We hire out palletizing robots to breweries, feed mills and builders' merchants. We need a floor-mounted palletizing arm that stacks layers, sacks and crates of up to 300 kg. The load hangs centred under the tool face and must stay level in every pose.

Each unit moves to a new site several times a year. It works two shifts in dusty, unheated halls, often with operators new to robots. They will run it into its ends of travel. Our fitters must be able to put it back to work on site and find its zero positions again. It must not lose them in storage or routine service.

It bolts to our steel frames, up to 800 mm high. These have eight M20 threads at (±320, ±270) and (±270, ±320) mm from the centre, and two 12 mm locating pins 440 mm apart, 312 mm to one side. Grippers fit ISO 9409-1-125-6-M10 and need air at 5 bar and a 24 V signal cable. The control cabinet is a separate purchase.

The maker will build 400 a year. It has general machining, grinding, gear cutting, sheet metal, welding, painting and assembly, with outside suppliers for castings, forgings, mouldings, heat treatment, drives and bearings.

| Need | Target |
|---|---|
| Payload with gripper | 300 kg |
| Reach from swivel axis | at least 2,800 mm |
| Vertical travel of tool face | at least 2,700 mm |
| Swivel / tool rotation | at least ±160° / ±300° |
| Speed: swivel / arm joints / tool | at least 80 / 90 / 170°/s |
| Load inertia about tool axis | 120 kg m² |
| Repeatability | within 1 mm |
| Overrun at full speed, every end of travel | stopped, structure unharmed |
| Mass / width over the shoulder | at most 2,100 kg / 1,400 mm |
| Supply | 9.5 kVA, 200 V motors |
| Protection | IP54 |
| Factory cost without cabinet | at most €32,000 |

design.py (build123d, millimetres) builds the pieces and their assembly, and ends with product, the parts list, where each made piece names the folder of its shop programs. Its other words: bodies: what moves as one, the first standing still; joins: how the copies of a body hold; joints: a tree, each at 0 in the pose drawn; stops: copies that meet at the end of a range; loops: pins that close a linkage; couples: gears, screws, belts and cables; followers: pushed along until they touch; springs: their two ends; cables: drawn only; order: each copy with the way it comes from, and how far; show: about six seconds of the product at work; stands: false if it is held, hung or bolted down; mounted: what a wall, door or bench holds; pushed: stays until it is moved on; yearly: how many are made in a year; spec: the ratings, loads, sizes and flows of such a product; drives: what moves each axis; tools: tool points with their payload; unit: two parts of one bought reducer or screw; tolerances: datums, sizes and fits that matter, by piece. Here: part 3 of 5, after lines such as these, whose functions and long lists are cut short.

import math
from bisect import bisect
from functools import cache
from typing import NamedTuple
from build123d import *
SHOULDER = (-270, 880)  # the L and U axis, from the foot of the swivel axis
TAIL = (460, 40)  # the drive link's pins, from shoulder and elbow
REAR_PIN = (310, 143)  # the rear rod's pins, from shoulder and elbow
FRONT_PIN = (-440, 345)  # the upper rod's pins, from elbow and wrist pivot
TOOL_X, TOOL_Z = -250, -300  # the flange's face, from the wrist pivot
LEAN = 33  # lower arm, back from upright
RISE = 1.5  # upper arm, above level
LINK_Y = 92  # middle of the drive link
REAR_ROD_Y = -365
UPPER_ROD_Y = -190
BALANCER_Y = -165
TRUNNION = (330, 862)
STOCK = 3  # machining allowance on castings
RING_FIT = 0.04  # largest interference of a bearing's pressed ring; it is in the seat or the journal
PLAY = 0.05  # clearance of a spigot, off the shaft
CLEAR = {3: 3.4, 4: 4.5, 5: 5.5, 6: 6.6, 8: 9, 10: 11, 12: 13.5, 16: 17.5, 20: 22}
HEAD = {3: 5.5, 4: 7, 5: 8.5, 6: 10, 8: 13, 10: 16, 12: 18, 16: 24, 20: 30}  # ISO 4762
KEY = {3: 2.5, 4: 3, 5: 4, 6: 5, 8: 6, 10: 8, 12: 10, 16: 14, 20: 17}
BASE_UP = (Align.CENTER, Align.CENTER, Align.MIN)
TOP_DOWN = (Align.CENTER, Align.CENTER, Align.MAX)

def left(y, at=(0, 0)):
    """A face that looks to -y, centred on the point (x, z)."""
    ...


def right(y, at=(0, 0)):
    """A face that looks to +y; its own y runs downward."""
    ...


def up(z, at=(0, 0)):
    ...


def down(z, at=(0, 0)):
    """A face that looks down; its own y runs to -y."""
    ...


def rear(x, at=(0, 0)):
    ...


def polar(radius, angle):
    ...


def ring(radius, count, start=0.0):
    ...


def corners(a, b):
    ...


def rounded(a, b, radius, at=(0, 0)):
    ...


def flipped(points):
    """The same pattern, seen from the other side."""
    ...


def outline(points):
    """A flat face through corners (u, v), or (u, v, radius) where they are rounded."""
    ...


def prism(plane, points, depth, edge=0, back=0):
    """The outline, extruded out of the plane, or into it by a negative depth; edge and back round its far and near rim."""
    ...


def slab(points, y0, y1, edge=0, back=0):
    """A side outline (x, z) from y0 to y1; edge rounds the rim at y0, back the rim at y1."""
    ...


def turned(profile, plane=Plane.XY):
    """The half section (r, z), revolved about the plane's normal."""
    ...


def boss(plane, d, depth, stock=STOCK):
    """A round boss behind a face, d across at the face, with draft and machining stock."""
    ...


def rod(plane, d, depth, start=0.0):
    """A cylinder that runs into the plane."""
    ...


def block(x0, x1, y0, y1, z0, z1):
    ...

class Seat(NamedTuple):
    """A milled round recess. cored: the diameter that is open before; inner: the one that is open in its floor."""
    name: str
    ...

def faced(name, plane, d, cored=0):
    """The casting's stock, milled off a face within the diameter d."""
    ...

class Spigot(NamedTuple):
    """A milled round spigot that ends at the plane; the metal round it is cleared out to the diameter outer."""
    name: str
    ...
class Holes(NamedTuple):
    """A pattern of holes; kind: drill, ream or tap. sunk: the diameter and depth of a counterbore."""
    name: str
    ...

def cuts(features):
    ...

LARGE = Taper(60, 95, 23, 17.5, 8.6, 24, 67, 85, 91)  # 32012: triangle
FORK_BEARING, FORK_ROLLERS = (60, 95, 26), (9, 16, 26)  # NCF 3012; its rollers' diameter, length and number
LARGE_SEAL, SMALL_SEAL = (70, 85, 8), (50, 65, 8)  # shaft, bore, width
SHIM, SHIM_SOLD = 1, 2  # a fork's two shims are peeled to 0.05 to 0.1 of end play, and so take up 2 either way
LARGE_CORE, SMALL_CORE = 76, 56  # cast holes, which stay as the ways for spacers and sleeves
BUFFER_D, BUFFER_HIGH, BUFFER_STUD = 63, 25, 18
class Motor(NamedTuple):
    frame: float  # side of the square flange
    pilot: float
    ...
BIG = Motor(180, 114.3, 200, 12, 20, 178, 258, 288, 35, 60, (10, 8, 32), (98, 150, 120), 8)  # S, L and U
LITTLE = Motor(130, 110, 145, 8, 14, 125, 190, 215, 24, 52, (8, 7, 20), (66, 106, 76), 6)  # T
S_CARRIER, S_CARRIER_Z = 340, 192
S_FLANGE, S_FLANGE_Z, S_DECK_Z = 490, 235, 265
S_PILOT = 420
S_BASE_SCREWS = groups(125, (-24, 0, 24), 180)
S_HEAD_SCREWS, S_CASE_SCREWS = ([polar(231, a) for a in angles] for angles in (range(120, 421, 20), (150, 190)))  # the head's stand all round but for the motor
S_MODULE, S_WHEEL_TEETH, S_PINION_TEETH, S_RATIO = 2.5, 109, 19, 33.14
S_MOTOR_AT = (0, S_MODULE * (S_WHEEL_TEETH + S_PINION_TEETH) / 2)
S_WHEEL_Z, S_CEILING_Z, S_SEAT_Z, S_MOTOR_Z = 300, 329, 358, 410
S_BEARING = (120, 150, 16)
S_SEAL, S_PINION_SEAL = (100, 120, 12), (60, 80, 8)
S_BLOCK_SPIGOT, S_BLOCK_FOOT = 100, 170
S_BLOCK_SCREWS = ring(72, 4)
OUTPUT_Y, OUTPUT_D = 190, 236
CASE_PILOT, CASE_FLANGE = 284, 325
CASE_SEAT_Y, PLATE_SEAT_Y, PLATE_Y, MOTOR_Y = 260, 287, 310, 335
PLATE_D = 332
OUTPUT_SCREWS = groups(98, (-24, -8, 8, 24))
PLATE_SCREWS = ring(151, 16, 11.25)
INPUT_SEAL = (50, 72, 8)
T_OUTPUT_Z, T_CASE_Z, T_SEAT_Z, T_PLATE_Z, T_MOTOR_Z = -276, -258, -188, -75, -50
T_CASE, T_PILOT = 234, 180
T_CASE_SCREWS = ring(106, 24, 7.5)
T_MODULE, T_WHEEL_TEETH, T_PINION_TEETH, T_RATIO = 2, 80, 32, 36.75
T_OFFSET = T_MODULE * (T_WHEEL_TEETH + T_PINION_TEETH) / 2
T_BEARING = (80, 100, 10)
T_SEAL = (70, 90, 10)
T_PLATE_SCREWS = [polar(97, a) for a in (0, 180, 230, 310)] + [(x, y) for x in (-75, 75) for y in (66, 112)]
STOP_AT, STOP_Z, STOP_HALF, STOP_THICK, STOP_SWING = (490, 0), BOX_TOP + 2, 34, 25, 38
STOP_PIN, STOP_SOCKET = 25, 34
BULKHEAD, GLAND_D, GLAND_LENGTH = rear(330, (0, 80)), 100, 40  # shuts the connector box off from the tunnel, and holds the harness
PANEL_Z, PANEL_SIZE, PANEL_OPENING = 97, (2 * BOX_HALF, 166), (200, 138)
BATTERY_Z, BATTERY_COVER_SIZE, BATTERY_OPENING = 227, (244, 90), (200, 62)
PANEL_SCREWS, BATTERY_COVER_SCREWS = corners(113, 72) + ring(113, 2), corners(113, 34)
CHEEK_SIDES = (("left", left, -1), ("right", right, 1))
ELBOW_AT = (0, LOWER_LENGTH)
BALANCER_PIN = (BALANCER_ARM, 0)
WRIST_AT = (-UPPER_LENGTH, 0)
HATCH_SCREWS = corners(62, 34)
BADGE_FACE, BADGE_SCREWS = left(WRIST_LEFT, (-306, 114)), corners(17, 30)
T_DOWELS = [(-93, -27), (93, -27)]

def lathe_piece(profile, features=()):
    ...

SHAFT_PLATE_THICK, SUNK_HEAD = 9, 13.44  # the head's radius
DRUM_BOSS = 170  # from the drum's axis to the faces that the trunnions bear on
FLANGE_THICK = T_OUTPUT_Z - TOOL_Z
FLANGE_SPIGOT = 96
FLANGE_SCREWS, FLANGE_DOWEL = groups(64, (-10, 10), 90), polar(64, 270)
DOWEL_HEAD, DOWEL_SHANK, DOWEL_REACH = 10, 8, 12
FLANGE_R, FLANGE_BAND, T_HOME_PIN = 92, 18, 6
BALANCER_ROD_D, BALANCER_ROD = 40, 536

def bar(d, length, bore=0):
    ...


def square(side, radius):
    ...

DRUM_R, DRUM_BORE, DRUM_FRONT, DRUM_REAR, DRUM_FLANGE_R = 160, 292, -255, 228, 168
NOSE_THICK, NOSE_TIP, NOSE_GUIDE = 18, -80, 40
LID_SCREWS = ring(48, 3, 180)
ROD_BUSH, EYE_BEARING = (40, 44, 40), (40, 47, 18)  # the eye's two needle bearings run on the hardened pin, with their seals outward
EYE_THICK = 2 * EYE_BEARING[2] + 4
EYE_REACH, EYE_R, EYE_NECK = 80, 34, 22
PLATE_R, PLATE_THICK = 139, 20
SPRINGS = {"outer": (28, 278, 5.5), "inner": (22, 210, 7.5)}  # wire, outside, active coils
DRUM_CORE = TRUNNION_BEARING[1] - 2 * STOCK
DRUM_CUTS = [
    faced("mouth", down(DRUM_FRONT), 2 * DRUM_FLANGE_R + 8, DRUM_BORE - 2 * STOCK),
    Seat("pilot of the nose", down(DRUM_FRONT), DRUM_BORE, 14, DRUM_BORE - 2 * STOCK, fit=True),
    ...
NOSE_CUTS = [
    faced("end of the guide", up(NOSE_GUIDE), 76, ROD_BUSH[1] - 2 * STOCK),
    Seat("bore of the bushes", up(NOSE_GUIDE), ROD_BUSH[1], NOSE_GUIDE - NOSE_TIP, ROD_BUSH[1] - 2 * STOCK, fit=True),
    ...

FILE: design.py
@cache
def drum_casting():
    inner = DRUM_BORE / 2
    with BuildPart() as drum:
        add(turned([(inner - STOCK, DRUM_FRONT - STOCK), (DRUM_FLANGE_R, DRUM_FRONT - STOCK), (DRUM_FLANGE_R, DRUM_FRONT + 26, 3), (DRUM_R, DRUM_FRONT + 34, 10), (DRUM_R, DRUM_REAR, 55),
                    (35, DRUM_REAR), (35, DRUM_REAR - 14), (inner, DRUM_REAR - 14, 41), (inner + 1, DRUM_FRONT + 13), (inner - STOCK, DRUM_FRONT + 13)]))
        add([boss(side(s * DRUM_BOSS), 94, DRUM_BOSS - inner - 1) for _, side, s in CHEEK_SIDES])
        add(rod(left(-200), DRUM_CORE, 400), mode=Mode.SUBTRACT)
    return drum.part


def make_balancer_drum():
    with BuildPart() as drum:
        add(drum_casting())
        add(cuts(DRUM_CUTS), mode=Mode.SUBTRACT)
    return drum.part


@cache
def nose_casting():
    """Its flange lies on z = 0; the two springs sit in its dished face."""
    core = ROD_BUSH[1] / 2 - STOCK
    return turned([(core, NOSE_TIP - STOCK), (36, NOSE_TIP - STOCK), (38, -34, 16), (84, -NOSE_THICK, 40), (DRUM_FLANGE_R - 1, -NOSE_THICK, 2), (DRUM_FLANGE_R, 0), (DRUM_FLANGE_R - 0.2, STOCK),
                   (DRUM_BORE / 2 + STOCK, STOCK), (DRUM_BORE / 2 + STOCK - 0.2, 6), (140, 6), (139.5, 0), (35, 0, 6), (33, NOSE_GUIDE + STOCK), (core, NOSE_GUIDE + STOCK)])


def make_balancer_nose():
    with BuildPart() as nose:
        add(nose_casting())
        add(cuts(NOSE_CUTS), mode=Mode.SUBTRACT)
    return nose.part


SPRING_PLATE_PROFILE = [(11, 0), (20.2, 0), (20.2, -8), (79, -8), (82, -5), (82, 0), (PLATE_R - 1, 0), (PLATE_R, 1), (PLATE_R, 8), (90, PLATE_THICK), (11, PLATE_THICK)]


def make_spring_plate():
    return lathe_piece(SPRING_PLATE_PROFILE)


EYE_OUTLINE = [(-EYE_R, -EYE_R, EYE_R - 0.5), (12, -EYE_R, 30), (50, -EYE_NECK, 30), (EYE_REACH, -EYE_NECK), (EYE_REACH, EYE_NECK), (50, EYE_NECK, 30), (12, EYE_R, 30), (-EYE_R, EYE_R, EYE_R - 0.5)]
BALANCER_EYE_CUTS = [Seat("bore of the bearings", up(EYE_THICK), EYE_BEARING[1] - RING_FIT, EYE_THICK, fit=True), Holes("stud", rear(EYE_REACH, (0, EYE_THICK / 2)), [(0, 0)], 20, 36, "tap")]


def plate_piece(points, thickness, features):
    with BuildPart() as piece:
        extrude(outline(points), amount=thickness, dir=(0, 0, 1))
        add(cuts(features), mode=Mode.SUBTRACT)
    return piece.part


def make_balancer_eye():
    return plate_piece(EYE_OUTLINE, EYE_THICK, BALANCER_EYE_CUTS)


def make_spring(which):
    wire, outside, _ = SPRINGS[which]
    return bar(outside, SPRING_FITTED, outside - 2 * wire)


def make_outer_spring():
    return make_spring("outer")


def make_inner_spring():
    return make_spring("inner")


# ---------------------------------------------------------------- motor mounts
PLATE_RIM, PLATE_TOP = PLATE_Y - PLATE_SEAT_Y, MOTOR_Y - PLATE_SEAT_Y
PLATE_PLUGS, PLUG_SEAT = [(0, 108), (0, -108)], PLATE_TOP - 12
MOTOR_PLATE_CUTS = [
    faced("motor face", up(PLATE_TOP), 256, 50),
    Seat("pilot of the motor", up(PLATE_TOP), BIG.pilot, 5, 50, fit=True),
    Seat("seat of the seal", up(PLATE_TOP - 5), INPUT_SEAL[1], 9, 50, fit=True),
    Seat("way for the input gear", up(PLATE_TOP - 14), 56, 17, 50),
    Holes("motor screws", up(PLATE_TOP), BIG.screws, 12, 20, "tap"),
    *[faced("seat of a plug", up(PLUG_SEAT, at), 22) for at in PLATE_PLUGS],
    Holes("grease inlet and outlet", up(PLUG_SEAT), PLATE_PLUGS, 10, PLUG_SEAT - 18, "tap", True, fine=1),
    Holes("screw holes", up(PLATE_RIM), PLATE_SCREWS, CLEAR[12], PLATE_RIM, through=True),
    faced("flange", down(0), PLATE_D + 10, CASE_PILOT - 2 * STOCK),
    Seat("pilot of the reducer", down(0), CASE_PILOT, 9, CASE_PILOT - 2 * STOCK, 246, True),
]

@cache
def motor_plate_casting():
    r = CASE_PILOT / 2 - STOCK
    with BuildPart() as plate:
        add(turned([(r, -STOCK), (PLATE_D / 2, -STOCK), (PLATE_D / 2 - 1, PLATE_RIM, 2), (136, PLATE_RIM, 4), (131, PLUG_SEAT + 2, 4), (0, PLUG_SEAT + 2), (0, 18), (122, 18, 3), (124, 6), (r, 6)]))
        with BuildSketch(up(PLUG_SEAT)):  # the motor's pad
            RectangleRounded(BIG.frame + 8, BIG.frame + 8, 18)
        extrude(amount=PLATE_TOP + STOCK - PLUG_SEAT, taper=5)
        add(rod(up(PLATE_TOP + STOCK), 50, PLATE_TOP), mode=Mode.SUBTRACT)
    return plate.part


def make_motor_plate():
    with BuildPart() as plate:
        add(motor_plate_casting())
        add(cuts(MOTOR_PLATE_CUTS), mode=Mode.SUBTRACT)
    return plate.part


BLOCK_TOP, BLOCK_FOOT_HIGH, BLOCK_SPIGOT_HIGH = S_MOTOR_Z - S_SEAT_Z, 8, 8
BLOCK_OUTLINE = square(BIG.frame, 14)
MOTOR_BLOCK_CUTS = [
    Seat("pilot of the motor", up(BLOCK_TOP), BIG.pilot, 5, fit=True),
    Seat("seat of the seal", up(BLOCK_TOP - 5), S_PINION_SEAL[1], 9, fit=True),
    Seat("way for the pinion", up(BLOCK_TOP - 14), 64, BLOCK_TOP - 14 + BLOCK_SPIGOT_HIGH),
    Holes("motor screws", up(BLOCK_TOP), BIG.screws, 12, 20, "tap"),
    Holes("screw holes", up(BLOCK_TOP), S_BLOCK_SCREWS, CLEAR[10], BLOCK_TOP, through=True, sunk=(18, 12)),
    Spigot("spigot", down(-BLOCK_SPIGOT_HIGH), S_BLOCK_SPIGOT - PLAY, BLOCK_SPIGOT_HIGH, 250),
    Spigot("foot", down(0), S_BLOCK_FOOT - 2, BLOCK_FOOT_HIGH, 250),
]


def make_motor_block():
    """Carries the swivel motor over its gear room"""
    with BuildPart() as mount:
        extrude(up(-BLOCK_SPIGOT_HIGH) * outline(BLOCK_OUTLINE), amount=BLOCK_TOP + BLOCK_SPIGOT_HIGH, dir=(0, 0, 1))
        add(cuts(MOTOR_BLOCK_CUTS), mode=Mode.SUBTRACT)
    return mount.part


COVER_THICK = T_MOTOR_Z - T_PLATE_Z
COVER_OUTLINE = [(-106, -106, 105), (106, -106, 105), (106, 40, 60), (86, 125, 30), (66, 178, 12), (-66, 178, 12), (-86, 125, 30), (-106, 40, 60)]
BRACKET_SCREWS, COVER_PLUG, COVER_PILOT = [(62, -46), (62, -6)], (-68, 10), 5
GEAR_COVER_CUTS = [
    Seat("seat of the bearing", down(0), T_BEARING[1], T_BEARING[2] + 0.5, fit=True),
    Seat("seat of the seal", down(T_BEARING[2] + 0.5), T_SEAL[1], 11.5, fit=True),
    Seat("way for the tube", down(22), T_SEAL[0] + 4, COVER_THICK - 22),
    Seat("pilot of the motor", up(COVER_THICK, (0, T_OFFSET)), LITTLE.pilot, COVER_PILOT, fit=True),
    Seat("seat of the pinion's seal", up(COVER_THICK - COVER_PILOT, (0, T_OFFSET)), LARGE_SEAL[1], LARGE_SEAL[2] + 0.5, fit=True),
    Seat("way for the pinion", down(0, (0, T_OFFSET)), LARGE_CORE, COVER_THICK - COVER_PILOT - LARGE_SEAL[2]),
    Holes("dowels", down(0), flipped(T_DOWELS), 6, 12, "ream"),
    Holes("screw holes", down(0), flipped(T_PLATE_SCREWS), CLEAR[6], COVER_THICK, through=True),
    Holes("motor screws", up(COVER_THICK, (0, T_OFFSET)), LITTLE.screws, 8, 18, "tap"),
    Holes("grease outlet", up(COVER_THICK), [COVER_PLUG], 10, COVER_THICK, "tap", True, fine=1),
    Holes("bracket screws", up(COVER_THICK), BRACKET_SCREWS, 6, 12, "tap"),
]


def make_gear_cover():
    """Closes the wrist's gear room and carries its motor"""
    return plate_piece(COVER_OUTLINE, COVER_THICK, GEAR_COVER_CUTS)


# ---------------------------------------------------------------- spur gears
BACKLASH = 0.1
S_WHEEL_WIDE, S_WEB, S_SUN_PILOT, S_WHEEL_SCREWS = 25, (4, 16), 128, ring(78, 8)
T_WHEEL_Z, T_WHEEL_WIDE, T_SUN_PILOT, T_WHEEL_SCREWS = -101, 16, 84, ring(53, 6)
S_PINION_Z, S_PINION_WIDE, T_PINION_Z, T_PINION_WIDE = S_WHEEL_Z - 2, 27, T_WHEEL_Z - 2, 20


def tip(module, teeth):
    return module * (teeth + 2) / 2


def toothed(module, teeth):
    """The outline of an involute gear of 20 degrees, with a tooth on +x."""
    pitch, angle = module * teeth / 2, math.radians(20)
    base, root, top = pitch * math.cos(angle), pitch - 1.25 * module, tip(module, teeth)
    start = max(base, root)

    def flank(r, side, k):
        lean = math.acos(min(base / r, 1))
        half = (math.pi * module / 2 - BACKLASH) / (2 * pitch) + math.tan(angle) - angle - math.tan(lean) + lean
        return polar(r, 360 * k / teeth + side * math.degrees(half))

    with BuildSketch() as gear:
        with BuildLine():
            for k in range(teeth):
                foot = [flank(root, -1, k)] * (root < start)
                for side in (-1, 1):
                    ThreePointArc(*[flank(r, side, k) for r in (start, (start + top) / 2, top)])
                Line(flank(top, -1, k), flank(top, 1, k))
                Polyline(flank(start, 1, k), *([flank(root, 1, k), flank(root, -1, k + 1)] if foot else []), flank(start, -1, k + 1))
        make_face()
    return gear.face()


def gear_piece(profile, module, teeth, width, features=()):
    with BuildPart() as gear:
        add(turned(profile))
        with BuildSketch(up(-1)):
            Circle(tip(module, teeth) + 2)
            add(toothed(module, teeth), mode=Mode.SUBTRACT)
        extrude(amount=width + 2, mode=Mode.SUBTRACT)
        add(cuts(features), mode=Mode.SUBTRACT)
    return gear.part


class Keyway(NamedTuple):
    """DIN 6885, along +x, from z0 to z1."""
    motor: Motor
    z0: float
    z1: float

    @property
    def reach(self):
        return self.motor.shaft / 2 + 3.3

    def solids(self):
        return [block(0, self.reach, -self.motor.key[0] / 2, self.motor.key[0] / 2, self.z0, self.z1)]


S_WHEEL_PROFILE = [(S_SUN_PILOT / 2, S_WEB[0]), (118, S_WEB[0]), (122, 0), (tip(S_MODULE, S_WHEEL_TEETH), 0), (tip(S_MODULE, S_WHEEL_TEETH), S_WHEEL_WIDE), (122, S_WHEEL_WIDE), (113, S_WEB[1]), (S_SUN_PILOT / 2, S_WEB[1])]
S_WHEEL_CUTS = [Holes("screw holes", up(S_WEB[1]), S_WHEEL_SCREWS, CLEAR[8], S_WEB[1] - S_WEB[0], through=True)]
T_WHEEL_PROFILE = [(T_SUN_PILOT / 2, 0), (tip(T_MODULE, T_WHEEL_TEETH), 0), (tip(T_MODULE, T_WHEEL_TEETH), T_WHEEL_WIDE), (T_SUN_PILOT / 2, T_WHEEL_WIDE)]
T_WHEEL_CUTS = [Holes("screw holes", up(T_WHEEL_WIDE), T_WHEEL_SCREWS, CLEAR[6], T_WHEEL_WIDE, through=True)]
S_SOCKET, S_PINION_TOP = S_MOTOR_Z - BIG.reach - S_PINION_Z, S_MOTOR_Z - 5 - S_PINION_Z
S_NECK_D, S_NECK_Z, S_COLLAR_Z = 40, 47, 54  # room for the hob to run out
S_PINION_PROFILE = [(7.5, 0), (tip(S_MODULE, S_PINION_TEETH), 0), (tip(S_MODULE, S_PINION_TEETH), S_PINION_WIDE), (S_NECK_D / 2, S_PINION_WIDE), (S_NECK_D / 2, S_NECK_Z),
                    (tip(S_MODULE, S_PINION_TEETH), S_NECK_Z), (S_PINION_SEAL[0] / 2, S_COLLAR_Z), (S_PINION_SEAL[0] / 2, S_PINION_TOP - 1),
                    (S_PINION_SEAL[0] / 2 - 1, S_PINION_TOP), (BIG.shaft / 2 + 0.5, S_PINION_TOP), (BIG.shaft / 2, S_PINION_TOP - 0.5), (BIG.shaft / 2, S_SOCKET), (4.5, S_SOCKET), (4.5, 10), (7.5, 10)]
S_KEYWAY = Keyway(BIG, S_SOCKET + 4, S_PINION_TOP)
S_RUN_OUT = Seat("run-out of the slotting tool", up(S_KEYWAY.z0), 2 * S_KEYWAY.reach + 0.8, S_KEYWAY.z0 - S_SOCKET)
T_PINION_TOP = T_MOTOR_Z - 5 - T_PINION_Z
T_NECK_D, T_NECK_Z, T_COLLAR_Z = 48, 38, 39  # room for the hob to run out
T_PINION_PROFILE = [(LITTLE.shaft / 2, 0), (tip(T_MODULE, T_PINION_TEETH), 0), (tip(T_MODULE, T_PINION_TEETH), T_PINION_WIDE), (T_NECK_D / 2, T_PINION_WIDE), (T_NECK_D / 2, T_NECK_Z),
                    (tip(T_MODULE, T_PINION_TEETH), T_NECK_Z), (LARGE_SEAL[0] / 2, T_COLLAR_Z), (LARGE_SEAL[0] / 2, T_PINION_TOP - 1), (LARGE_SEAL[0] / 2 - 1, T_PINION_TOP),
                    (LITTLE.shaft / 2 + 0.5, T_PINION_TOP), (LITTLE.shaft / 2, T_PINION_TOP - 0.5)]
T_KEYWAY = Keyway(LITTLE, 0, T_PINION_TOP)


def make_swivel_wheel():
    return gear_piece(S_WHEEL_PROFILE, S_MODULE, S_WHEEL_TEETH, S_WHEEL_WIDE, S_WHEEL_CUTS)


def make_swivel_pinion():
    return gear_piece(S_PINION_PROFILE, S_MODULE, S_PINION_TEETH, S_PINION_WIDE, [S_RUN_OUT, S_KEYWAY])


def make_wrist_wheel():
    return gear_piece(T_WHEEL_PROFILE, T_MODULE, T_WHEEL_TEETH, T_WHEEL_WIDE, T_WHEEL_CUTS)


def make_wrist_pinion():
    return gear_piece(T_PINION_PROFILE, T_MODULE, T_PINION_TEETH, T_PINION_WIDE, [T_KEYWAY])


# ---------------------------------------------------------------- sheet and plate
def cut_through(name, thickness, points, d, kind="drill", fine=0):
    return Holes(name, up(thickness), points, d, thickness, kind, True, fine=fine)


def sheet_piece(points, thickness, holes, windows=()):
    with BuildPart() as piece:
        with BuildSketch():
            add(outline(points))
            for window in windows:
                add(outline(window), mode=Mode.SUBTRACT)
        extrude(amount=thickness, dir=(0, 0, 1))
        add(cuts(holes), mode=Mode.SUBTRACT)
    return piece.part


PANEL_THICK, GASKET_THICK = 4, 2
PANEL_OUTLINE = rounded(*PANEL_SIZE, 8)
HARNESS_SOCKETS, SOCKET_SCREWS = [(-58, 0), (4, 0)], corners(16, 65)  # size 24 B bulkhead housings
SOCKET_FLANGE, SOCKET_GASKET, SOCKET_WINDOW = (43, 140, 4), 1.5, (35, 112, 3)
USER_SOCKET_AT, AIR_INLET_AT, EARTH_AT = (66, 44), (66, 0), (66, -40)
BOARD_AT, BOARD_SIZE, BOARD_THICK, BOARD_SCREWS = (-35, 0), (96, 44), 1.6, corners(43, 17)
BATTERY_PLUG_AT, BACKUP_PLUG_AT = (28, 0), (-20, 0)  # on the board
BATTERY_AT, BATTERY_SCREWS = (58, 0), [(-26, 0), (26, 0)]


def shifted(points, at):
    return [(at[0] + x, at[1] + y) for x, y in points]


SOCKET_SCREW_POINTS = [p for at in HARNESS_SOCKETS for p in shifted(SOCKET_SCREWS, at)]
PANEL_WINDOWS = [rounded(*SOCKET_WINDOW, at) for at in HARNESS_SOCKETS]
PANEL_HOLES = [cut_through("screw holes", PANEL_THICK, PANEL_SCREWS, CLEAR[6]), cut_through("socket screws", PANEL_THICK, SOCKET_SCREW_POINTS, 4, "tap"),
               cut_through("user socket", PANEL_THICK, [USER_SOCKET_AT], 20, "tap", 1.5), cut_through("air inlet", PANEL_THICK, [AIR_INLET_AT], 16, "tap", 1.5),
               cut_through("earth screw", PANEL_THICK, [EARTH_AT], 6, "tap")]
BATTERY_COVER_OUTLINE = rounded(*BATTERY_COVER_SIZE, 8)
BATTERY_COVER_HOLES = [cut_through("screw holes", PANEL_THICK, BATTERY_COVER_SCREWS, CLEAR[6]),
                       cut_through("standoffs and battery", PANEL_THICK, shifted(BOARD_SCREWS, BOARD_AT) + shifted(BATTERY_SCREWS, BATTERY_AT), 3, "tap")]
OVER_PANEL = (0, BATTERY_Z - PANEL_Z)  # one gasket lies under both plates
GASKET_OUTLINE = rounded(*BATTERY_COVER_SIZE, 8, OVER_PANEL)[:2] + rounded(BATTERY_COVER_SIZE[0], PANEL_SIZE[1], 8)[2:]
GASKET_WINDOWS = [rounded(*PANEL_OPENING, 15), rounded(*BATTERY_OPENING, 15, OVER_PANEL)]
GASKET_HOLES = [cut_through("screw holes", GASKET_THICK, PANEL_SCREWS + shifted(BATTERY_COVER_SCREWS, OVER_PANEL), CLEAR[6])]


def make_connector_panel():
    return sheet_piece(PANEL_OUTLINE, PANEL_THICK, PANEL_HOLES, PANEL_WINDOWS)


def make_battery_cover():
    """It comes off with the battery and its board, on a slack lead, and leaves the sockets alone"""
    return sheet_piece(BATTERY_COVER_OUTLINE, PANEL_THICK, BATTERY_COVER_HOLES)


def make_panel_gasket():
    return sheet_piece(GASKET_OUTLINE, GASKET_THICK, GASKET_HOLES, GASKET_WINDOWS)


# each cable's diameter, and its place in the bundle that passes the swivel: radius and angle
HARNESS = {"S power": (20, 12, 30), "L power": (20, 12, 150), "U power": (20, 12, 270), "S encoder": (7, 17, 330), "L encoder": (7, 17, 90), "U encoder": (7, 22, 305),
           "T power": (10, 17.5, 210), "T encoder": (7, 26.3, 210), "air": (10, 23.5, 235), "user": (9, 23, 185)}


def in_gland(radius, angle):
    """Where a cable of the harness passes the bulkhead: (y, z) from its middle."""
    return polar(1.4 * radius, angle)[::-1]


def make_harness_gland():
    """Its two halves close round the finished harness, and its screws swell the rubber against the cables and the bore."""
    with BuildPart() as gland:
        add([rod(down(0), GLAND_D, GLAND_LENGTH), *[rod(down(GLAND_LENGTH, in_gland(30, a)), HEAD[6], 6) for a in (30, 150, 270)]])
        add([rod(down(0, in_gland(*place)), d + 0.2, GLAND_LENGTH) for d, *place in HARNESS.values()], mode=Mode.SUBTRACT)
    return gland.part


BOARD_OUTLINE = rounded(*BOARD_SIZE, 2)


def make_battery_board():
    """Shares the battery among the four encoders"""
    return sheet_piece(BOARD_OUTLINE, BOARD_THICK, [cut_through("screw holes", BOARD_THICK, BOARD_SCREWS, 3.2)])


THIN = 3
BADGE_OUTLINE, BADGE_HOLES = rounded(56, 82, 8), [cut_through("screw holes", THIN, BADGE_SCREWS, CLEAR[6])]
HATCH_OUTLINE, HATCH_HOLES = rounded(176, 110, 46), [cut_through("screw holes", THIN, HATCH_SCREWS, CLEAR[6])]
LID_OUTLINE, LID_HOLES = [(*polar(84, a), 26) for a in (180, 300, 60)], [cut_through("screw holes", THIN, LID_SCREWS, CLEAR[6])]
STOP_SIDE, STOP_SLOT_SIDE = [(25, STOP_HALF, 24), (-102, STOP_HALF, 40), (-136, 10, 10)], [(-57, 19, 18), (-97, 19, 25), (-118, 4, 4)]
STOP_OUTLINE, STOP_SLOT = (half + flipped(half)[::-1] for half in (STOP_SIDE, STOP_SLOT_SIDE))
STOP_HOLES = [cut_through("pivot", STOP_THICK, [(0, 0)], STOP_PIN)]
MARK_THICK, MARK_WIDE, MARK_SCREWS = 10, 32, [(0, 10), (0, 34)]
MARK_FACE = rear(T_CASE / 2 + 4, (0, 28))
MARK_REACH, MARK_PIN = FLANGE_R + 3 - MARK_FACE.origin.X, FLANGE_BAND - FLANGE_THICK - MARK_FACE.origin.Z
# its foot reaches in to the flange's rim, and ends 8 above the tool's face
MARK_OUTLINE = [(MARK_REACH, MARK_PIN - 10, 2), (MARK_THICK, MARK_PIN - 10, 4), (MARK_THICK, 48, 3), (0, 48, 1), (0, MARK_PIN + 10, 11), (MARK_REACH, MARK_PIN + 10, 2)]
MARK_HOLES = [Holes("screw holes", rear(MARK_THICK, (0, MARK_WIDE / 2)), [p[::-1] for p in MARK_SCREWS], CLEAR[6], MARK_THICK, through=True),
              Holes("home pin", rear(MARK_THICK, (MARK_PIN, MARK_WIDE / 2)), [(0, 0)], T_HOME_PIN, MARK_THICK - MARK_REACH, "ream", True)]


def make_wrist_plate():
    return sheet_piece(BADGE_OUTLINE, THIN, BADGE_HOLES)


def make_hatch():
    return sheet_piece(HATCH_OUTLINE, THIN, HATCH_HOLES)


def make_drum_lid():
    return sheet_piece(LID_OUTLINE, THIN, LID_HOLES)


def make_swinging_stop():
    return sheet_piece(STOP_OUTLINE, STOP_THICK, STOP_HOLES, [STOP_SLOT])


def make_home_finger():
    """At T's zero, a pin passes through it into the flange."""
    return plate_piece(MARK_OUTLINE, MARK_WIDE, MARK_HOLES)


BRACKET_X, BRACKET_Y, BRACKET_HIGH, BRACKET_THICK, BRACKET_BEND = (50, 84), (-62, 10), 66, 4, 4
BRACKET_PORTS = {"user socket": ((-44, 44), 20), "air outlet": ((-8, 44), 16)}
BRACKET_HOLES = cut_through("screw holes", BRACKET_THICK, BRACKET_SCREWS, CLEAR[6])
BRACKET_THREADS = [Holes(name, rear(BRACKET_X[1]), [at], d, BRACKET_THICK, "tap", True, fine=1.5) for name, (at, d) in BRACKET_PORTS.items()]


def make_tool_bracket():
    """Holds the sockets for the gripper's cable and hose, beside the wrist's tube"""
    x0, x1 = BRACKET_X
    t = BRACKET_THICK
    section = [(x0, 0), (x1, 0, BRACKET_BEND + t), (x1, BRACKET_HIGH), (x1 - t, BRACKET_HIGH), (x1 - t, t, BRACKET_BEND), (x0, t)]
    with BuildPart() as bracket:
        add(slab(section, *BRACKET_Y))
        add(cuts([BRACKET_HOLES, *BRACKET_THREADS]), mode=Mode.SUBTRACT)
    return bracket.part


# ---------------------------------------------------------------- bought: fasteners, bearings and seals
CLIP_TAB, TERMINAL_END = 1.6, (18, 0, 3.2)


@cache
def make_cap_screw(d, length):
    """ISO 4762."""
    r = HEAD[d] / 2
    with BuildPart() as screw:
        add(turned([(0, -length), (d / 2 - 0.5, -length), (d / 2, 0.5 - length), (d / 2, 0), (r, 0), (r, 0.9 * d), (r - 0.1 * d, d), (0, d)]))
        with BuildSketch(up(d)):
            RegularPolygon(KEY[d] / 2, 6, major_radius=False)
        extrude(amount=-0.55 * d, mode=Mode.SUBTRACT)
    return screw.part


def socketed(profile, key, top, depth):
    with BuildPart() as screw:
        add(turned(profile))
        with BuildSketch(up(top)):
            RegularPolygon(key / 2, 6, major_radius=False)
        extrude(amount=-depth, mode=Mode.SUBTRACT)
    return screw.part


def make_sunk_screw():
    """ISO 10642 M12 x 30."""
    return socketed([(0, -30), (5, -30), (6, -29), (6, 6 - SUNK_HEAD), (SUNK_HEAD, 0), (0, 0)], 8, 0, 4.5)


def make_grub_screw(d, length):
    """ISO 4026."""
    return socketed([(0, -length), (d / 2 - 0.6, -length), (d / 2, 0.6 - length), (d / 2, 0), (0, 0)], d / 2, 0, 0.4 * length)


def make_dog_screw():
    """ISO 4028 M8 x 16."""
    return socketed([(0, -16), (2.75, -16), (2.75, -12), (3.4, -12), (4, -11.4), (4, 0), (0, 0)], 4, 0, 5)


def make_screw_plug(d, length, head, high, key):
    """DIN 908."""
    return socketed([(0, -length), (d / 2, -length), (d / 2, 0), (head / 2, 0), (head / 2, high), (0, high)], key, high, key)


def make_nut(d, across, high):
    with BuildPart() as nut:
        with BuildSketch():
            RegularPolygon(across / 2, 6, major_radius=False)
            Circle(d / 2, mode=Mode.SUBTRACT)
        extrude(amount=high)
    return nut.part


def make_shim():
    return bar(LARGE.outside - 0.2, SHIM, LARGE.behind_cup)


def make_cable_clip(size):
    """Its screw is the origin, and the cables run along y."""
    half, centre = size.band / 2, (size.reach, size.loop)
    with BuildPart() as clip:
        add([block(-size.screw - 2, size.reach, -half, half, 0, CLIP_TAB), rod(left(-half, centre), 2 * size.loop - 0.2, size.band)])
        add([rod(left(-half, centre), size.bore, size.band), rod(up(CLIP_TAB), size.screw + 0.4, CLIP_TAB)], mode=Mode.SUBTRACT)
    return clip.part


def make_ring_terminal():
    """DIN 46234; its lead leaves along +x."""
    with BuildPart() as terminal:
        add([rod(up(1), 11, 1), block(0, 12, -2.5, 2.5, 0, 1), rod(rear(TERMINAL_END[0], (0, TERMINAL_END[2])), 6, 8)])
        add(rod(up(1), 6.5, 1), mode=Mode.SUBTRACT)
    return terminal.part


def make_standoff():
    """M3 x 10, with a stud of 4."""
    with BuildPart() as standoff:
        with BuildSketch():
            RegularPolygon(2.75, 6, major_radius=False)
        extrude(amount=10)
        Cylinder(1.5, 4, align=TOP_DOWN)
        add(rod(up(10), 3, 7), mode=Mode.SUBTRACT)
    return standoff.part


def make_buffer(d, high):
    return turned([(0, -BUFFER_STUD), (6, -BUFFER_STUD), (6, 0), (d / 2, 0), (d / 2, high, 4), (0, high)])


NIPPLE_THREAD, NIPPLE_DEEP, NIPPLE_FLATS, NIPPLE_BODY, NIPPLE_BEAD, NIPPLE_HEAD = 8, 5.5, 9, 3, 6.5, 7.5  # DIN 71412 A, M8 x 1


def make_grease_nipple():
    with BuildPart() as nipple:
        Cylinder(NIPPLE_THREAD / 2, NIPPLE_DEEP, align=TOP_DOWN)
        chamfer(nipple.edges().group_by(Axis.Z)[0], 0.6)
        with BuildSketch():
            RegularPolygon(NIPPLE_FLATS / 2, 6, major_radius=False, rotation=30)
        extrude(amount=NIPPLE_BODY)
        add(turned([(0, 0), (3, 0), (2.45, 1.4), (2.45, 2.8), (NIPPLE_BEAD / 2, 3.8), (NIPPLE_BEAD / 2, 4.9), (1.6, NIPPLE_HEAD), (0, NIPPLE_HEAD)], up(NIPPLE_BODY)))
        with Locations((0, 0, NIPPLE_BODY + NIPPLE_HEAD)):
            Cylinder(1, 1, mode=Mode.SUBTRACT)
            with Locations((0, 0, -0.9)):
                Sphere(0.9)  # the ball that closes it
        with Locations((0, 0, -NIPPLE_DEEP)):
            Cylinder(1.25, NIPPLE_DEEP + NIPPLE_BODY, align=BASE_UP, mode=Mode.SUBTRACT)
    return nipple.part


def make_o_ring(bore, cord=3.5):
    with BuildPart() as seal:
        Torus((bore + cord) / 2, cord / 2)
    return seal.part


def make_bush(size):
    return bar(size[1], size[2], size[0] + 0.04)


def make_seal(size):
    """A lip seal; its open side looks up."""
    r, outer, w = size[0] / 2, size[1] / 2, size[2]
    return turned([(r + 1.8, 0), (outer - 0.6, 0), (outer, 0.8), (outer, w), (outer - 2.6, w), (outer - 2.6, 2.4), (r + 2.6, 2.4), (r + 2.8, w - 0.5), (r + 1.8, w - 0.5), (r, 0.7 * w), (r + 1.6, 2.2)])


def raceway(bearing, z):
    """The radius of a taper bearing's outer raceway, z from its back."""
    return (bearing.bore + bearing.outside) / 4 + bearing.roller / 2 + 0.27 * (z - bearing.width / 2)


def make_cup(bearing):
    r = bearing.outside / 2
    return turned([(raceway(bearing, 0) + 0.04, 0), (r, 0, 1), (r, bearing.cup), (raceway(bearing, bearing.cup) + 0.04, bearing.cup)])


@cache
def make_cone(bearing):
    """The inner ring with its rollers."""
    r, w, d, lean = bearing.bore / 2, bearing.width, bearing.roller, math.atan(0.27)
    track = [raceway(bearing, z) - d + 0.3 for z in (2.5, w - 3)]
    with BuildPart() as cone:
        add(turned([(r, 0), (bearing.at_cone / 2, 0), (bearing.at_cone / 2, 2.5), (track[0], 2.5), (track[1], w - 3), (track[1] + 2, w - 3), (track[1] + 2, w), (r, w, 1)]))
        with Locations(*[Rot(0, 0, 360 * k / bearing.rollers) * Pos(raceway(bearing, w / 2) - d / 2 / math.cos(lean), 0, w / 2) * Rot(0, math.degrees(lean), 0) for k in range(bearing.rollers)]):
            Cylinder(d / 2, 0.58 * w)
    return cone.part


@cache
def make_fork_race(outer):
    """One ring of a full-complement cylindrical roller bearing."""
    (bore, outside, w), (d, length, count) = FORK_BEARING, FORK_ROLLERS
    middle, rib = (bore + outside) / 4, (w - length) / 2
    with BuildPart() as race:
        if outer:
            add(turned([(middle + 2.5, 0), (outside / 2, 0, 1), (outside / 2, w, 1), (middle + d / 2 + 0.03, w), (middle + d / 2 + 0.03, rib - 0.04), (middle + 2.5, rib - 0.04)]))
        else:
            track, rim = middle - d / 2 + 0.3, middle - 1.5
            add(turned([(bore / 2, 0, 1), (rim, 0), (rim, rib), (track, rib), (track, w - rib), (rim, w - rib), (rim, w), (bore / 2, w, 1)]))
            with Locations((0, 0, w / 2)), PolarLocations(middle, count):
                Cylinder(d / 2, length)
    return race.part


def make_race(size, outer):
    split = (3 * size[0] + size[1]) / 4 + 2
    return bar(size[1], size[2], split + 0.06) if outer else bar(split, size[2], size[0])


def make_ball_race(size, outer):
    split, ball = (size[0] + size[1]) / 2 + 2, (size[1] - size[0]) / 7
    with BuildPart() as race:
        add(bar(size[1], size[2], split + 0.06) if outer else bar(split, size[2], size[0]))
        with Locations((0, 0, size[2] / 2)):
            Torus(split / 2 - 1, ball + 0.03 * outer, mode=Mode.SUBTRACT if outer else Mode.ADD)
    return race.part


def make_spherical_race(size, outer):
    r, w = (size[1] - 16) / 2 + 0.05 * outer, size[2]
    rim, edge = size[1 if outer else 0] / 2, math.sqrt(r * r - w * w / 4)
    with BuildPart() as race:
        with BuildSketch(Plane.XZ):
            with BuildLine():
                ThreePointArc((edge, 0), (r, w / 2), (edge, w))
                Polyline((edge, w), (rim, w), (rim, 0), (edge, 0))
            make_face()
        revolve(axis=Axis.Z)
    return race.part


def make_key(motor):
    """DIN 6885 A; it stands out along +x."""
    width, height, length = motor.key
    with BuildPart() as key:
        with BuildSketch(Plane.YZ.offset(motor.shaft / 2 + 3 - height)):
            with Locations((0, 14 - motor.reach + length / 2)):
                SlotOverall(length, width, rotation=90)
        extrude(amount=height)
    return key.part


def make_diamond_pin():
    """Beside the flange's spigot it only clocks: its head, above z = 0, bears on two lands at +-x, and gives 0.07 each way along y"""
    r, land, tip = (DOWEL_HEAD - 0.03) / 2, 0.9, 4.5
    with BuildPart() as pin:
        with BuildSketch():
            Circle(r)
            Polygon((r, land), (land, tip), (-land, tip), (-r, land), (-r, -land), (-land, -tip), (land, -tip), (r, -land), align=None, mode=Mode.INTERSECT)
        extrude(amount=DOWEL_REACH)
        Cylinder((DOWEL_SHANK + 0.02) / 2, DOWEL_REACH, align=TOP_DOWN)
    return pin.part


# ---------------------------------------------------------------- bought: servo motors; the flange lies on z = 0, the plugs point to -y
def motor_rooms(m):
    """Where the stack begins, the wall of the rear bearing, and the brake's radius."""
    return (m.body - 14 - m.stator[2] + m.flange) / 2, m.body - 10, 0.39 * m.frame


@cache
def make_motor_housing(m):
    half, (_, wall, brake) = m.frame / 2, motor_rooms(m)
    drum, cover, corner = 0.455 * m.frame, 0.31 * m.frame, m.circle / 2 + 0.6 * m.screw
    with BuildPart() as housing:
        with BuildSketch():
            RectangleRounded(m.frame, m.frame, 14)
        extrude(amount=m.flange)
        Cylinder(m.pilot / 2, 4, align=TOP_DOWN)
        with BuildSketch(up(m.flange)):
            RectangleRounded(m.frame - 4, m.frame - 4, 14)
            with PolarLocations(corner + m.screw, 4, 45):
                RectangleRounded(5.6 * m.screw, 5.6 * m.screw, 1.3 * m.screw, rotation=45, mode=Mode.SUBTRACT)
        extrude(amount=m.body - m.flange)
        add([prism(left(4.5 - half, (0, (m.flange + m.body) / 2)), rounded(0.4 * m.frame, m.body - m.flange - 26, 5), 4).rotate(Axis.Z, a) for a in (0, 90, 180, 270)], mode=Mode.SUBTRACT)
        add(turned([(0, m.body), (drum + 5, m.body), (drum, m.body + 14, 10), (drum, m.drum, 12), (0, m.drum)]))
        half_cover = 0.23 * m.frame
        add(prism(up(m.drum - 2), [(half_cover, -cover, 8), (half_cover, half_cover, 0.8 * half_cover), (-half_cover, half_cover, 0.8 * half_cover), (-half_cover, -cover, 8)], m.length - m.drum + 2, 6))
        with BuildSketch(up(m.body + 30)):  # cooling ribs
            with PolarLocations(drum, 45, -45, 276):
                Rectangle(4, 3)
        extrude(amount=m.drum - m.body, mode=Mode.SUBTRACT)
        add([prism(left(-half + 30, (0, (m.body + m.drum) / 2 - 8)), rounded(0.42 * m.frame, m.drum - m.body, 8), 52, 4),  # terminal box
             prism(left(-20, (0, (m.drum + m.length) / 2 - 1)), rounded(34, m.length - m.drum - 4, 4), cover - 4, 2)])
        with Locations(*[(x, y, m.drum) for x, y in corners(half_cover + 0.06 * m.frame, 0.14 * m.frame)]):  # the brake housing's screws
            Cylinder(HEAD[4] / 2, 4, align=BASE_UP)
        seat = m.shaft / 2 + 20
        add(turned([(0, -4), (m.shaft / 2 + 3, -4), (m.shaft / 2 + 3, 2), (seat, 2), (seat, m.flange), (m.stator[1] / 2 + 0.05, m.flange), (m.stator[1] / 2 + 0.05, wall - 4), (seat - 6, wall - 4), (seat - 6, wall + 12),
                    (brake, wall + 12), (brake, m.drum - 12), (20, m.drum - 12), (20, m.drum - 6), (half_cover - 6, m.drum - 6), (half_cover - 6, m.length - 5), (0, m.length - 5)]), mode=Mode.SUBTRACT)
        add([rod(up(m.flange, p), CLEAR[m.screw], m.flange) for p in m.screws], mode=Mode.SUBTRACT)
    return housing.part


def make_stator(m):
    bore, outside, stack = m.stator
    z = motor_rooms(m)[0]
    return turned([(bore / 2, z), (bore / 2 + 5, z), (bore / 2 + 5, z - 9, 3), (outside / 2 - 8, z - 9, 3), (outside / 2 - 8, z), (outside / 2, z), (outside / 2, z + stack), (outside / 2 - 8, z + stack),
                   (outside / 2 - 8, z + stack + 9, 3), (bore / 2 + 5, z + stack + 9, 3), (bore / 2 + 5, z + stack), (bore / 2, z + stack)])


@cache
def make_rotor(m):
    (z, wall, brake), r, magnets = motor_rooms(m), m.shaft / 2, m.stator[0] / 2 - 1
    with BuildPart() as rotor:
        add(turned([(0, -m.reach), (r - 0.5, -m.reach), (r, 0.5 - m.reach), (r, -5), (r + 2.5, -5), (r + 2.5, m.flange + 0.1), (r + 6, m.flange + 0.1), (r + 6, z), (magnets, z), (magnets, z + m.stator[2]), (r + 4, z + m.stator[2]),
                    (r + 4, wall - 4.1), (r, wall - 4.1), (r, wall + 20), (brake - 12, wall + 20), (brake - 12, wall + 26), (r - 3, wall + 26), (r - 3, m.drum - 10), (5, m.drum - 10), (5, m.length - 12), (0, m.length - 12)]))
        add([make_key(m), rod(down(-m.reach), m.end_screw, 24)], mode=Mode.SUBTRACT)
    return rotor.part


def make_front_bearing(m):
    return turned([(m.shaft / 2 + 2.53, 2), (m.shaft / 2 + 20, 2), (m.shaft / 2 + 20, m.flange), (m.shaft / 2 + 2.53, m.flange)])


def make_rear_bearing(m):
    wall = motor_rooms(m)[1]
    return turned([(m.shaft / 2 + 0.03, wall - 4), (m.shaft / 2 + 14, wall - 4), (m.shaft / 2 + 14, wall + 12), (m.shaft / 2 + 0.03, wall + 12)])


def make_brake(m):
    """Coil, armature and counter plate, round the rotor's friction disc."""
    _, wall, r = motor_rooms(m)
    return turned([(m.shaft / 2 + 16, wall + 13), (r, wall + 13), (r, m.drum - 12), (m.shaft / 2, m.drum - 12), (m.shaft / 2, wall + 26.2), (r - 10, wall + 26.2), (r - 10, wall + 19.8), (m.shaft / 2 + 16, wall + 19.8)])


def make_encoder(m):
    r = 0.23 * m.frame - 9
    return turned([(5.1, m.drum - 6), (r, m.drum - 6), (r, m.length - 9), (5.1, m.length - 9)])


def power_port(m):
    """Where the power plug's cable leaves it, toward the flange."""
    return Vector(0, -m.frame / 2 - 22 - 0.26 * m.frame, m.body + 12 - 0.2 * m.frame)


def encoder_port(m):
    return Vector(0, -0.31 * m.frame - 16 - 34, (m.drum + m.length) / 2 + 2)


def make_power_plug(m):
    port, d = power_port(m), 0.2 * m.frame
    with BuildPart() as plug:
        add(turned([(0, 0), (d / 2 + 3, 0), (d / 2 + 3, 18), (d / 2 - 1, 20), (d / 2 - 1, 0.26 * m.frame + d / 2, 9), (0, 0.26 * m.frame + d / 2)], left(-m.frame / 2 - 22, (0, m.body + 12))))
        add(rod(down(port.Z, (0, port.Y)), d - 8, d))
    return plug.part


def make_encoder_plug(m):
    port = encoder_port(m)
    return turned([(0, 0), (9, 0), (9, 14), (7.5, 15), (7.5, 28), (5, 34), (0, 34)], left(port.Y + 34, (0, port.Z)))


# ---------------------------------------------------------------- bought: two-stage cycloidal reducers, without their teeth; z runs in from the output face
class Cycloid(NamedTuple):
    carrier: float  # radius
    discs: tuple  # z, from and to
    length: float
    bore: float  # radius
    pins: float  # radius of the pin ring
    race: float  # outer radius of the main bearings
    cranks: float  # radius of the crankshafts' circle
    crank: float  # their diameter
    planet: float  # radius
    planets: tuple  # z, from and to
    posts: tuple  # inner and outer radius, half angle
    turn: float  # angle of the first post


ARM_GEAR = Cycloid(OUTPUT_D / 2, (50, 88), 112, 28, 129, 133, 62, 26, 45, (4, 18), (82, 112, 33), 60)
S_GEAR = Cycloid(S_CARRIER / 2, (30, 66), 88, 66, 186, 194, 128, 36, 59.5, (90, 102), (104, 156, 34), 180)
T_GEAR = Cycloid(78, (42, 76), 100, 44, 83, 86, 61, 12, 17.5, (102, 112), (53, 73, 22), 90)
THROW, RACE_WIDE, GROOVE = 1.2, 15, 2.8
LIP = 0.4  # an output seal is drawn so far into the carrier that it presses on
RACE_STEP = 3  # the carrier's shoulders, between which the two main bearings hold the case


def sectors(gear, grow=0.0):
    inner, outer, half = gear.posts
    with BuildSketch() as posts:
        for k in range(3):
            with BuildLine():
                a = gear.turn + 120 * k
                ends = [ThreePointArc(*[polar(r, a + s * (half + grow)) for s in (-1, 0, 1)]) for r in (inner - grow, outer + grow)]
                Line(ends[0] @ 0, ends[1] @ 0)
                Line(ends[0] @ 1, ends[1] @ 1)
            make_face()
    return posts.sketch


def crank_points(gear):
    return ring(gear.cranks, 3, gear.turn + 60)


def groove(r, z):
    """For an O-ring of 3.5 cord, in a pilot of radius r."""
    return [(r, z - 2.4), (r - GROOVE, z - 2.4), (r - GROOVE, z + 2.4), (r, z + 2.4)]


def face_groove(bore):
    """For an O-ring of 3.5 cord and that bore, in a face at z = 0; the grease presses it on the outer wall."""
    r = bore / 2 + 3.5
    return [(r - 4.8, 0), (r - 4.8, GROOVE), (r, GROOVE), (r, 0)]


def reducer_case(gear, outside, holes):
    (a, b), top, bottom = gear.discs, outside[-1][1], outside[0][1]
    with BuildPart() as case:
        add(turned([*outside, (gear.race, top), (gear.race, b), (gear.pins, b), (gear.pins, a), (gear.race, a), (gear.race, bottom)]))
        with BuildSketch(up(a)):
            with PolarLocations(gear.pins, 40):
                Circle(gear.pins / 40)
        extrude(amount=b - a)
        add(holes, mode=Mode.SUBTRACT)
    return case.part


def reducer_carrier(gear, face, holes):
    """face: the half section of the output flange, from its bore to its rim."""
    (a, b), r, race, wide = gear.discs, gear.carrier, gear.carrier - RACE_STEP, RACE_WIDE + 0.03
    with BuildPart() as carrier:
        add(turned([*face, (r, a - wide), (race, a - wide), (race, a), (gear.bore, a)]))
        extrude(sectors(gear).moved(Pos(0, 0, a)), amount=b - a, dir=(0, 0, 1))
        add(turned([(gear.bore, b), (race, b), (race, b + wide), (r, b + wide), (r, gear.length), (gear.bore, gear.length)]))
        add([rod(up(gear.length, p), gear.crank, gear.length - 22) for p in crank_points(gear)] + holes, mode=Mode.SUBTRACT)
    return carrier.part


@cache
def make_cycloid_disc(gear):
    with BuildPart() as disc:
        with BuildSketch():
            Circle(gear.pins * 39 / 40 - THROW - 0.2)
            Circle(gear.bore + 3, mode=Mode.SUBTRACT)
            add(sectors(gear, 2), mode=Mode.SUBTRACT)
            with Locations(*crank_points(gear)):
                Circle(gear.crank / 2 + 3, mode=Mode.SUBTRACT)
        extrude(amount=(gear.discs[1] - gear.discs[0]) / 2 - 1)
    return disc.part


def disc_shifts(gear):
    return [Pos(THROW, 0, gear.discs[0] + 0.5), Pos(-THROW, 0, sum(gear.discs) / 2 + 0.5)]


@cache
def make_crankshaft(gear):
    """With its two eccentrics and its planet gear."""
    z0, z1 = gear.planets
    with BuildPart() as shaft:
        add([rod(up(max(z1, gear.length - 2)), gear.crank, max(z1, gear.length - 2) - min(z0, 22)), rod(up(z1), 2 * gear.planet, z1 - z0)])
        with Locations(*disc_shifts(gear)):
            Cylinder(gear.crank / 2 + 3, (gear.discs[1] - gear.discs[0]) / 2 - 1, align=BASE_UP)
    return shaft.part


def make_main_bearing(gear):
    """Angular contact; its inner race is ground on the carrier."""
    return bar(2 * gear.race, RACE_WIDE, 2 * (gear.carrier - RACE_STEP) + 0.06)


def make_foot_bearing(size):
    """Under a hollow reducer's sun, on which its inner race is ground."""
    return bar(size[1], size[2], size[0] + 0.06)


def make_output_seal(gear):
    return make_seal((2 * (gear.carrier - LIP), 2 * (gear.race + LIP / 2), 6))

CASE_SEAT, PLATE_SEAT = CASE_SEAT_Y - OUTPUT_Y, PLATE_SEAT_Y - OUTPUT_Y
ARM_GROOVES, OUTPUT_GROOVE, OUTPUT_HEAD_Z = (CASE_SEAT - 8, PLATE_SEAT + 4), 8, 95


@cache
def make_arm_reducer_case():
    r, flange = CASE_PILOT / 2, CASE_FLANGE / 2
    return reducer_case(ARM_GEAR, [(r, 28), *groove(r, ARM_GROOVES[0]), (r, CASE_SEAT), (flange, CASE_SEAT), (flange, PLATE_SEAT), (r, PLATE_SEAT), *groove(r, ARM_GROOVES[1]), (r, PLATE_SEAT + 8)],
                        [rod(up(PLATE_SEAT, p), CLEAR[12], PLATE_SEAT - CASE_SEAT) for p in PLATE_SCREWS])


@cache
def make_arm_reducer_carrier():
    g = ARM_GEAR
    screws = Holes("output screws", up(g.length), OUTPUT_SCREWS, CLEAR[16], g.length, through=True, sunk=(25, g.length - OUTPUT_HEAD_Z))
    return reducer_carrier(g, [(g.bore, 0), (g.carrier, 0), *groove(g.carrier, OUTPUT_GROOVE)], screws.solids() + [rod(up(22, p), 2 * g.planet + 3, 22) for p in crank_points(g)])


def make_input_gear():
    top, floor = MOTOR_Y - OUTPUT_Y - 5, MOTOR_Y - OUTPUT_Y - BIG.reach
    with BuildPart() as gear:
        add(turned([(7.5, 3), (16.5, 3), (16.5, 20), (13, 24), (13, floor - 14), (INPUT_SEAL[0] / 2, floor - 4), (INPUT_SEAL[0] / 2, top), (BIG.shaft / 2, top), (BIG.shaft / 2, floor),
                    (4.5, floor), (4.5, 12), (7.5, 12)]))
        add(Keyway(BIG, floor + 4, top).solids(), mode=Mode.SUBTRACT)
    return gear.part


S_GROOVE, T_GROOVE = S_DECK_Z + 6 - S_CARRIER_Z, T_SEAT_Z + 6 - T_OUTPUT_Z
S_FACE_RING, T_FACE_RING = 154, 103  # O-rings that keep the grease from the output screws
SUN_FOOT = 8  # height of a sun's lower bearing


def make_swivel_reducer_case():
    low, high, r = S_FLANGE_Z - S_CARRIER_Z, S_DECK_Z - S_CARRIER_Z, S_PILOT / 2
    screws = [rod(up(high, p), 12, high - low) for p in S_HEAD_SCREWS]
    with BuildPart() as case:
        add(reducer_case(S_GEAR, [(220, 8, 3), (220, low), (S_FLANGE / 2, low, 2), (S_FLANGE / 2, high), (r, high), *groove(r, S_GROOVE), (r, high + 12)], screws))
        add([down(low, p).location * make_cap_screw(12, 20) for p in S_CASE_SCREWS])  # the reducer's own
    return case.part


def make_swivel_reducer_carrier():
    g = S_GEAR
    return reducer_carrier(g, [(g.bore, 0), *face_groove(S_FACE_RING), (g.carrier, 0)], [rod(down(0, p), 20, 46) for p in S_BASE_SCREWS] + [rod(down(SUN_FOOT), S_BEARING[1], S_BEARING[2])])


def make_wrist_reducer_case():
    low, high, r = T_CASE_Z - T_OUTPUT_Z, T_SEAT_Z - T_OUTPUT_Z, T_PILOT / 2
    with BuildPart() as case:
        add(reducer_case(T_GEAR, [(T_CASE / 2, low, 1), (T_CASE / 2, high), (r, high), *groove(r, T_GROOVE), (r, high + 12)], []))
        add(prism(MARK_FACE.offset(-8), rounded(28, 54, 2, (0, 21)), 8))
        add([rod(up(high, p), CLEAR[8], high - low) for p in T_CASE_SCREWS] + [rod(Plane(MARK_FACE.location * Pos(*p)), 6, 9) for p in MARK_SCREWS], mode=Mode.SUBTRACT)
    return case.part


def make_wrist_reducer_carrier():
    g, rim = T_GEAR, T_CASE_Z - T_OUTPUT_Z - 1
    return reducer_carrier(g, [(g.bore, 0), *face_groove(T_FACE_RING), (93, 0, 1), (93, rim), (g.carrier, rim)],
                           [rod(down(0, p), 10, 22) for p in FLANGE_SCREWS] + [rod(down(0), FLANGE_SPIGOT, 4), rod(down(0, FLANGE_DOWEL), DOWEL_HEAD, DOWEL_REACH + 0.5), rod(down(SUN_FOOT), T_BEARING[1], T_BEARING[2])])


def sun(gear, bearing, pilot, wheel, shoulder, screws, d):
    """The hollow centre shaft of a reducer, with the flange that takes the spur wheel."""
    r, (z0, z1), teeth, flange = bearing[0] / 2, gear.planets, gear.cranks - gear.planet - 0.5, math.hypot(*screws[0]) + 1.5 * d
    with BuildPart() as shaft:
        add(turned([(r - 4, SUN_FOOT), (r, SUN_FOOT), (r, SUN_FOOT + bearing[2]), (pilot / 2, SUN_FOOT + bearing[2]), (pilot / 2, z0), (teeth, z0), (teeth, z1), (pilot / 2, z1), (pilot / 2, wheel - 8), (flange, wheel - 8),
                    (flange, wheel), (pilot / 2, wheel), (pilot / 2, shoulder), (r + RING_FIT / 4, shoulder), (r + RING_FIT / 4, shoulder + bearing[2]), (r - 4, shoulder + bearing[2])]))
        add([rod(up(wheel, p), d, 8) for p in screws], mode=Mode.SUBTRACT)
    return shaft.part


S_SUN_FLANGE, T_SUN_FLANGE = S_WHEEL_Z + S_WEB[0] - S_CARRIER_Z, T_WHEEL_Z - T_OUTPUT_Z


def make_swivel_sun():
    return sun(S_GEAR, S_BEARING, S_SUN_PILOT, S_SUN_FLANGE, S_CEILING_Z - S_CARRIER_Z, S_WHEEL_SCREWS, 8)


def make_wrist_sun():
    return sun(T_GEAR, T_BEARING, T_SUN_PILOT, T_SUN_FLANGE, T_PLATE_Z - T_OUTPUT_Z, T_WHEEL_SCREWS, 6)


# ---------------------------------------------------------------- bought: connectors and battery
def make_harness_socket():
    with BuildPart() as socket:
        with BuildSketch():
            RectangleRounded(*SOCKET_FLANGE)
            with Locations(*SOCKET_SCREWS):
                Circle(CLEAR[4] / 2, mode=Mode.SUBTRACT)
        extrude(amount=5)
        add([prism(up(5), rounded(43, 118, 5), 24), prism(down(0), rounded(33, 108, 3), 16), prism(up(12), rounded(53, 70, 3), 8)])
        add(prism(down(30), rounded(35, 110, 3), 10), mode=Mode.SUBTRACT)
    return socket.part


def make_socket_gasket():
    return sheet_piece(rounded(*SOCKET_FLANGE), SOCKET_GASKET, [cut_through("screw holes", SOCKET_GASKET, SOCKET_SCREWS, CLEAR[4])], [rounded(*SOCKET_WINDOW)])


def panel_fitting(thread, across, bore, passage=0):
    with BuildPart() as fitting:
        with BuildSketch():
            RegularPolygon(across / 2, 6, major_radius=False)
        extrude(amount=6)
        add([rod(up(22), thread, 16), rod(up(0), thread, 12)])
        add(rod(up(22), bore, 14), mode=Mode.SUBTRACT)
        if passage:
            add([rod(up(22), passage, 34), rod(down(-12), bore, 14)], mode=Mode.SUBTRACT)
    return fitting.part


def make_user_socket():
    return panel_fitting(20, 24, 16)


def make_air_fitting():
    return panel_fitting(16, 20, 10, 8)


def make_battery():
    with BuildPart() as pack:
        add([prism(up(0), rounded(62, 16, 4), 2), prism(up(0), rounded(36, 56, 4), 19, 4)])
        add([rod(up(2, p), CLEAR[3], 2) for p in BATTERY_SCREWS], mode=Mode.SUBTRACT)
    return pack.part


def carried(frame, at, y=0):
    """A level frame at a link's point (x, z)."""
    return Pos((frame * Pos(at[0], y, at[1])).position)


FLIP = Rot(180, 0, 0)
AT_SHOULDER = carried(Pos(), SHOULDER)
LOWER, CRANK = AT_SHOULDER * Rot(0, LEAN, 0), AT_SHOULDER * Rot(0, RISE, 0)
ELBOW = carried(LOWER, ELBOW_AT)
UPPER = ELBOW * Rot(0, RISE, 0)
WRIST = carried(UPPER, WRIST_AT)
LINK = carried(CRANK, TAIL, LINK_Y) * Rot(0, LEAN, 0)
REAR_ROD = carried(AT_SHOULDER, REAR_PIN, REAR_ROD_Y) * Rot(0, LEAN, 0)
UPPER_ROD = carried(ELBOW, FRONT_PIN, UPPER_ROD_Y) * Rot(0, RISE, 0)
T_AXIS = WRIST * Pos(TOOL_X, 0, 0)

AT_PIN, AT_TRUNNION = carried(LOWER, BALANCER_PIN, BALANCER_Y), carried(Pos(), TRUNNION, BALANCER_Y)
PULL = AT_TRUNNION.position - AT_PIN.position
DRUM = AT_TRUNNION * Rot(0, math.degrees(math.atan2(PULL.X, PULL.Z)), 0)
NOSE = DRUM * Pos(0, 0, DRUM_FRONT)
ROD_START = DRUM * Pos(0, 0, EYE_REACH - PULL.length)
SPRING_PLATE = ROD_START * Pos(0, 0, BALANCER_ROD)
SPRING_FITTED = round(EYE_REACH + BALANCER_ROD - PULL.length - DRUM_FRONT, 2)
BALANCER_EYE = DRUM * Plane((0, EYE_THICK / 2, -PULL.length), x_dir=(0, 0, 1), z_dir=(0, -1, 0)).location

S_REDUCER, T_REDUCER = Pos(0, 0, S_CARRIER_Z), T_AXIS * Pos(0, 0, T_OUTPUT_Z)
ARM_CASES = [side(s * OUTPUT_Y, SHOULDER).location for _, side, s in CHEEK_SIDES]
ARM_OUTPUTS = [LOWER * left(-OUTPUT_Y).location, CRANK * right(OUTPUT_Y).location]
MOTOR_PLATES = [place * Pos(0, 0, PLATE_SEAT) for place in ARM_CASES]
MOTOR_BLOCK, GEAR_COVER = Pos(*S_MOTOR_AT, S_SEAT_Z), T_AXIS * Pos(0, 0, T_PLATE_Z)
# the swivel motor's plugs point outward, and leave the swivel's axis to the harness
BIG_MOTORS = [Pos(*S_MOTOR_AT, S_MOTOR_Z) * Rot(0, 0, 180), MOTOR_PLATES[0] * Pos(0, 0, PLATE_TOP), MOTOR_PLATES[1] * Pos(0, 0, PLATE_TOP) * Rot(0, 0, 180)]
T_MOTOR = T_AXIS * Pos(0, T_OFFSET, T_MOTOR_Z) * Rot(0, 0, -90)
# a pinion's tooth points into a gap of its wheel
S_ROTOR, T_ROTOR = Pos(*S_MOTOR_AT, S_MOTOR_Z) * Rot(0, 0, -90), T_MOTOR
S_SUN, T_SUN = S_REDUCER * Rot(0, 0, 90 + 180 / S_WHEEL_TEETH), T_REDUCER * Rot(0, 0, 90 + 180 / T_WHEEL_TEETH)
BIG_ROTORS = [S_ROTOR, *BIG_MOTORS[1:]]
S_PINION, T_PINION = S_ROTOR * Pos(0, 0, S_PINION_Z - S_MOTOR_Z), T_ROTOR * Pos(0, 0, T_PINION_Z - T_MOTOR_Z)
INPUT_GEARS = [place * Pos(0, 0, OUTPUT_Y - MOTOR_Y) for place in BIG_ROTORS[1:]]
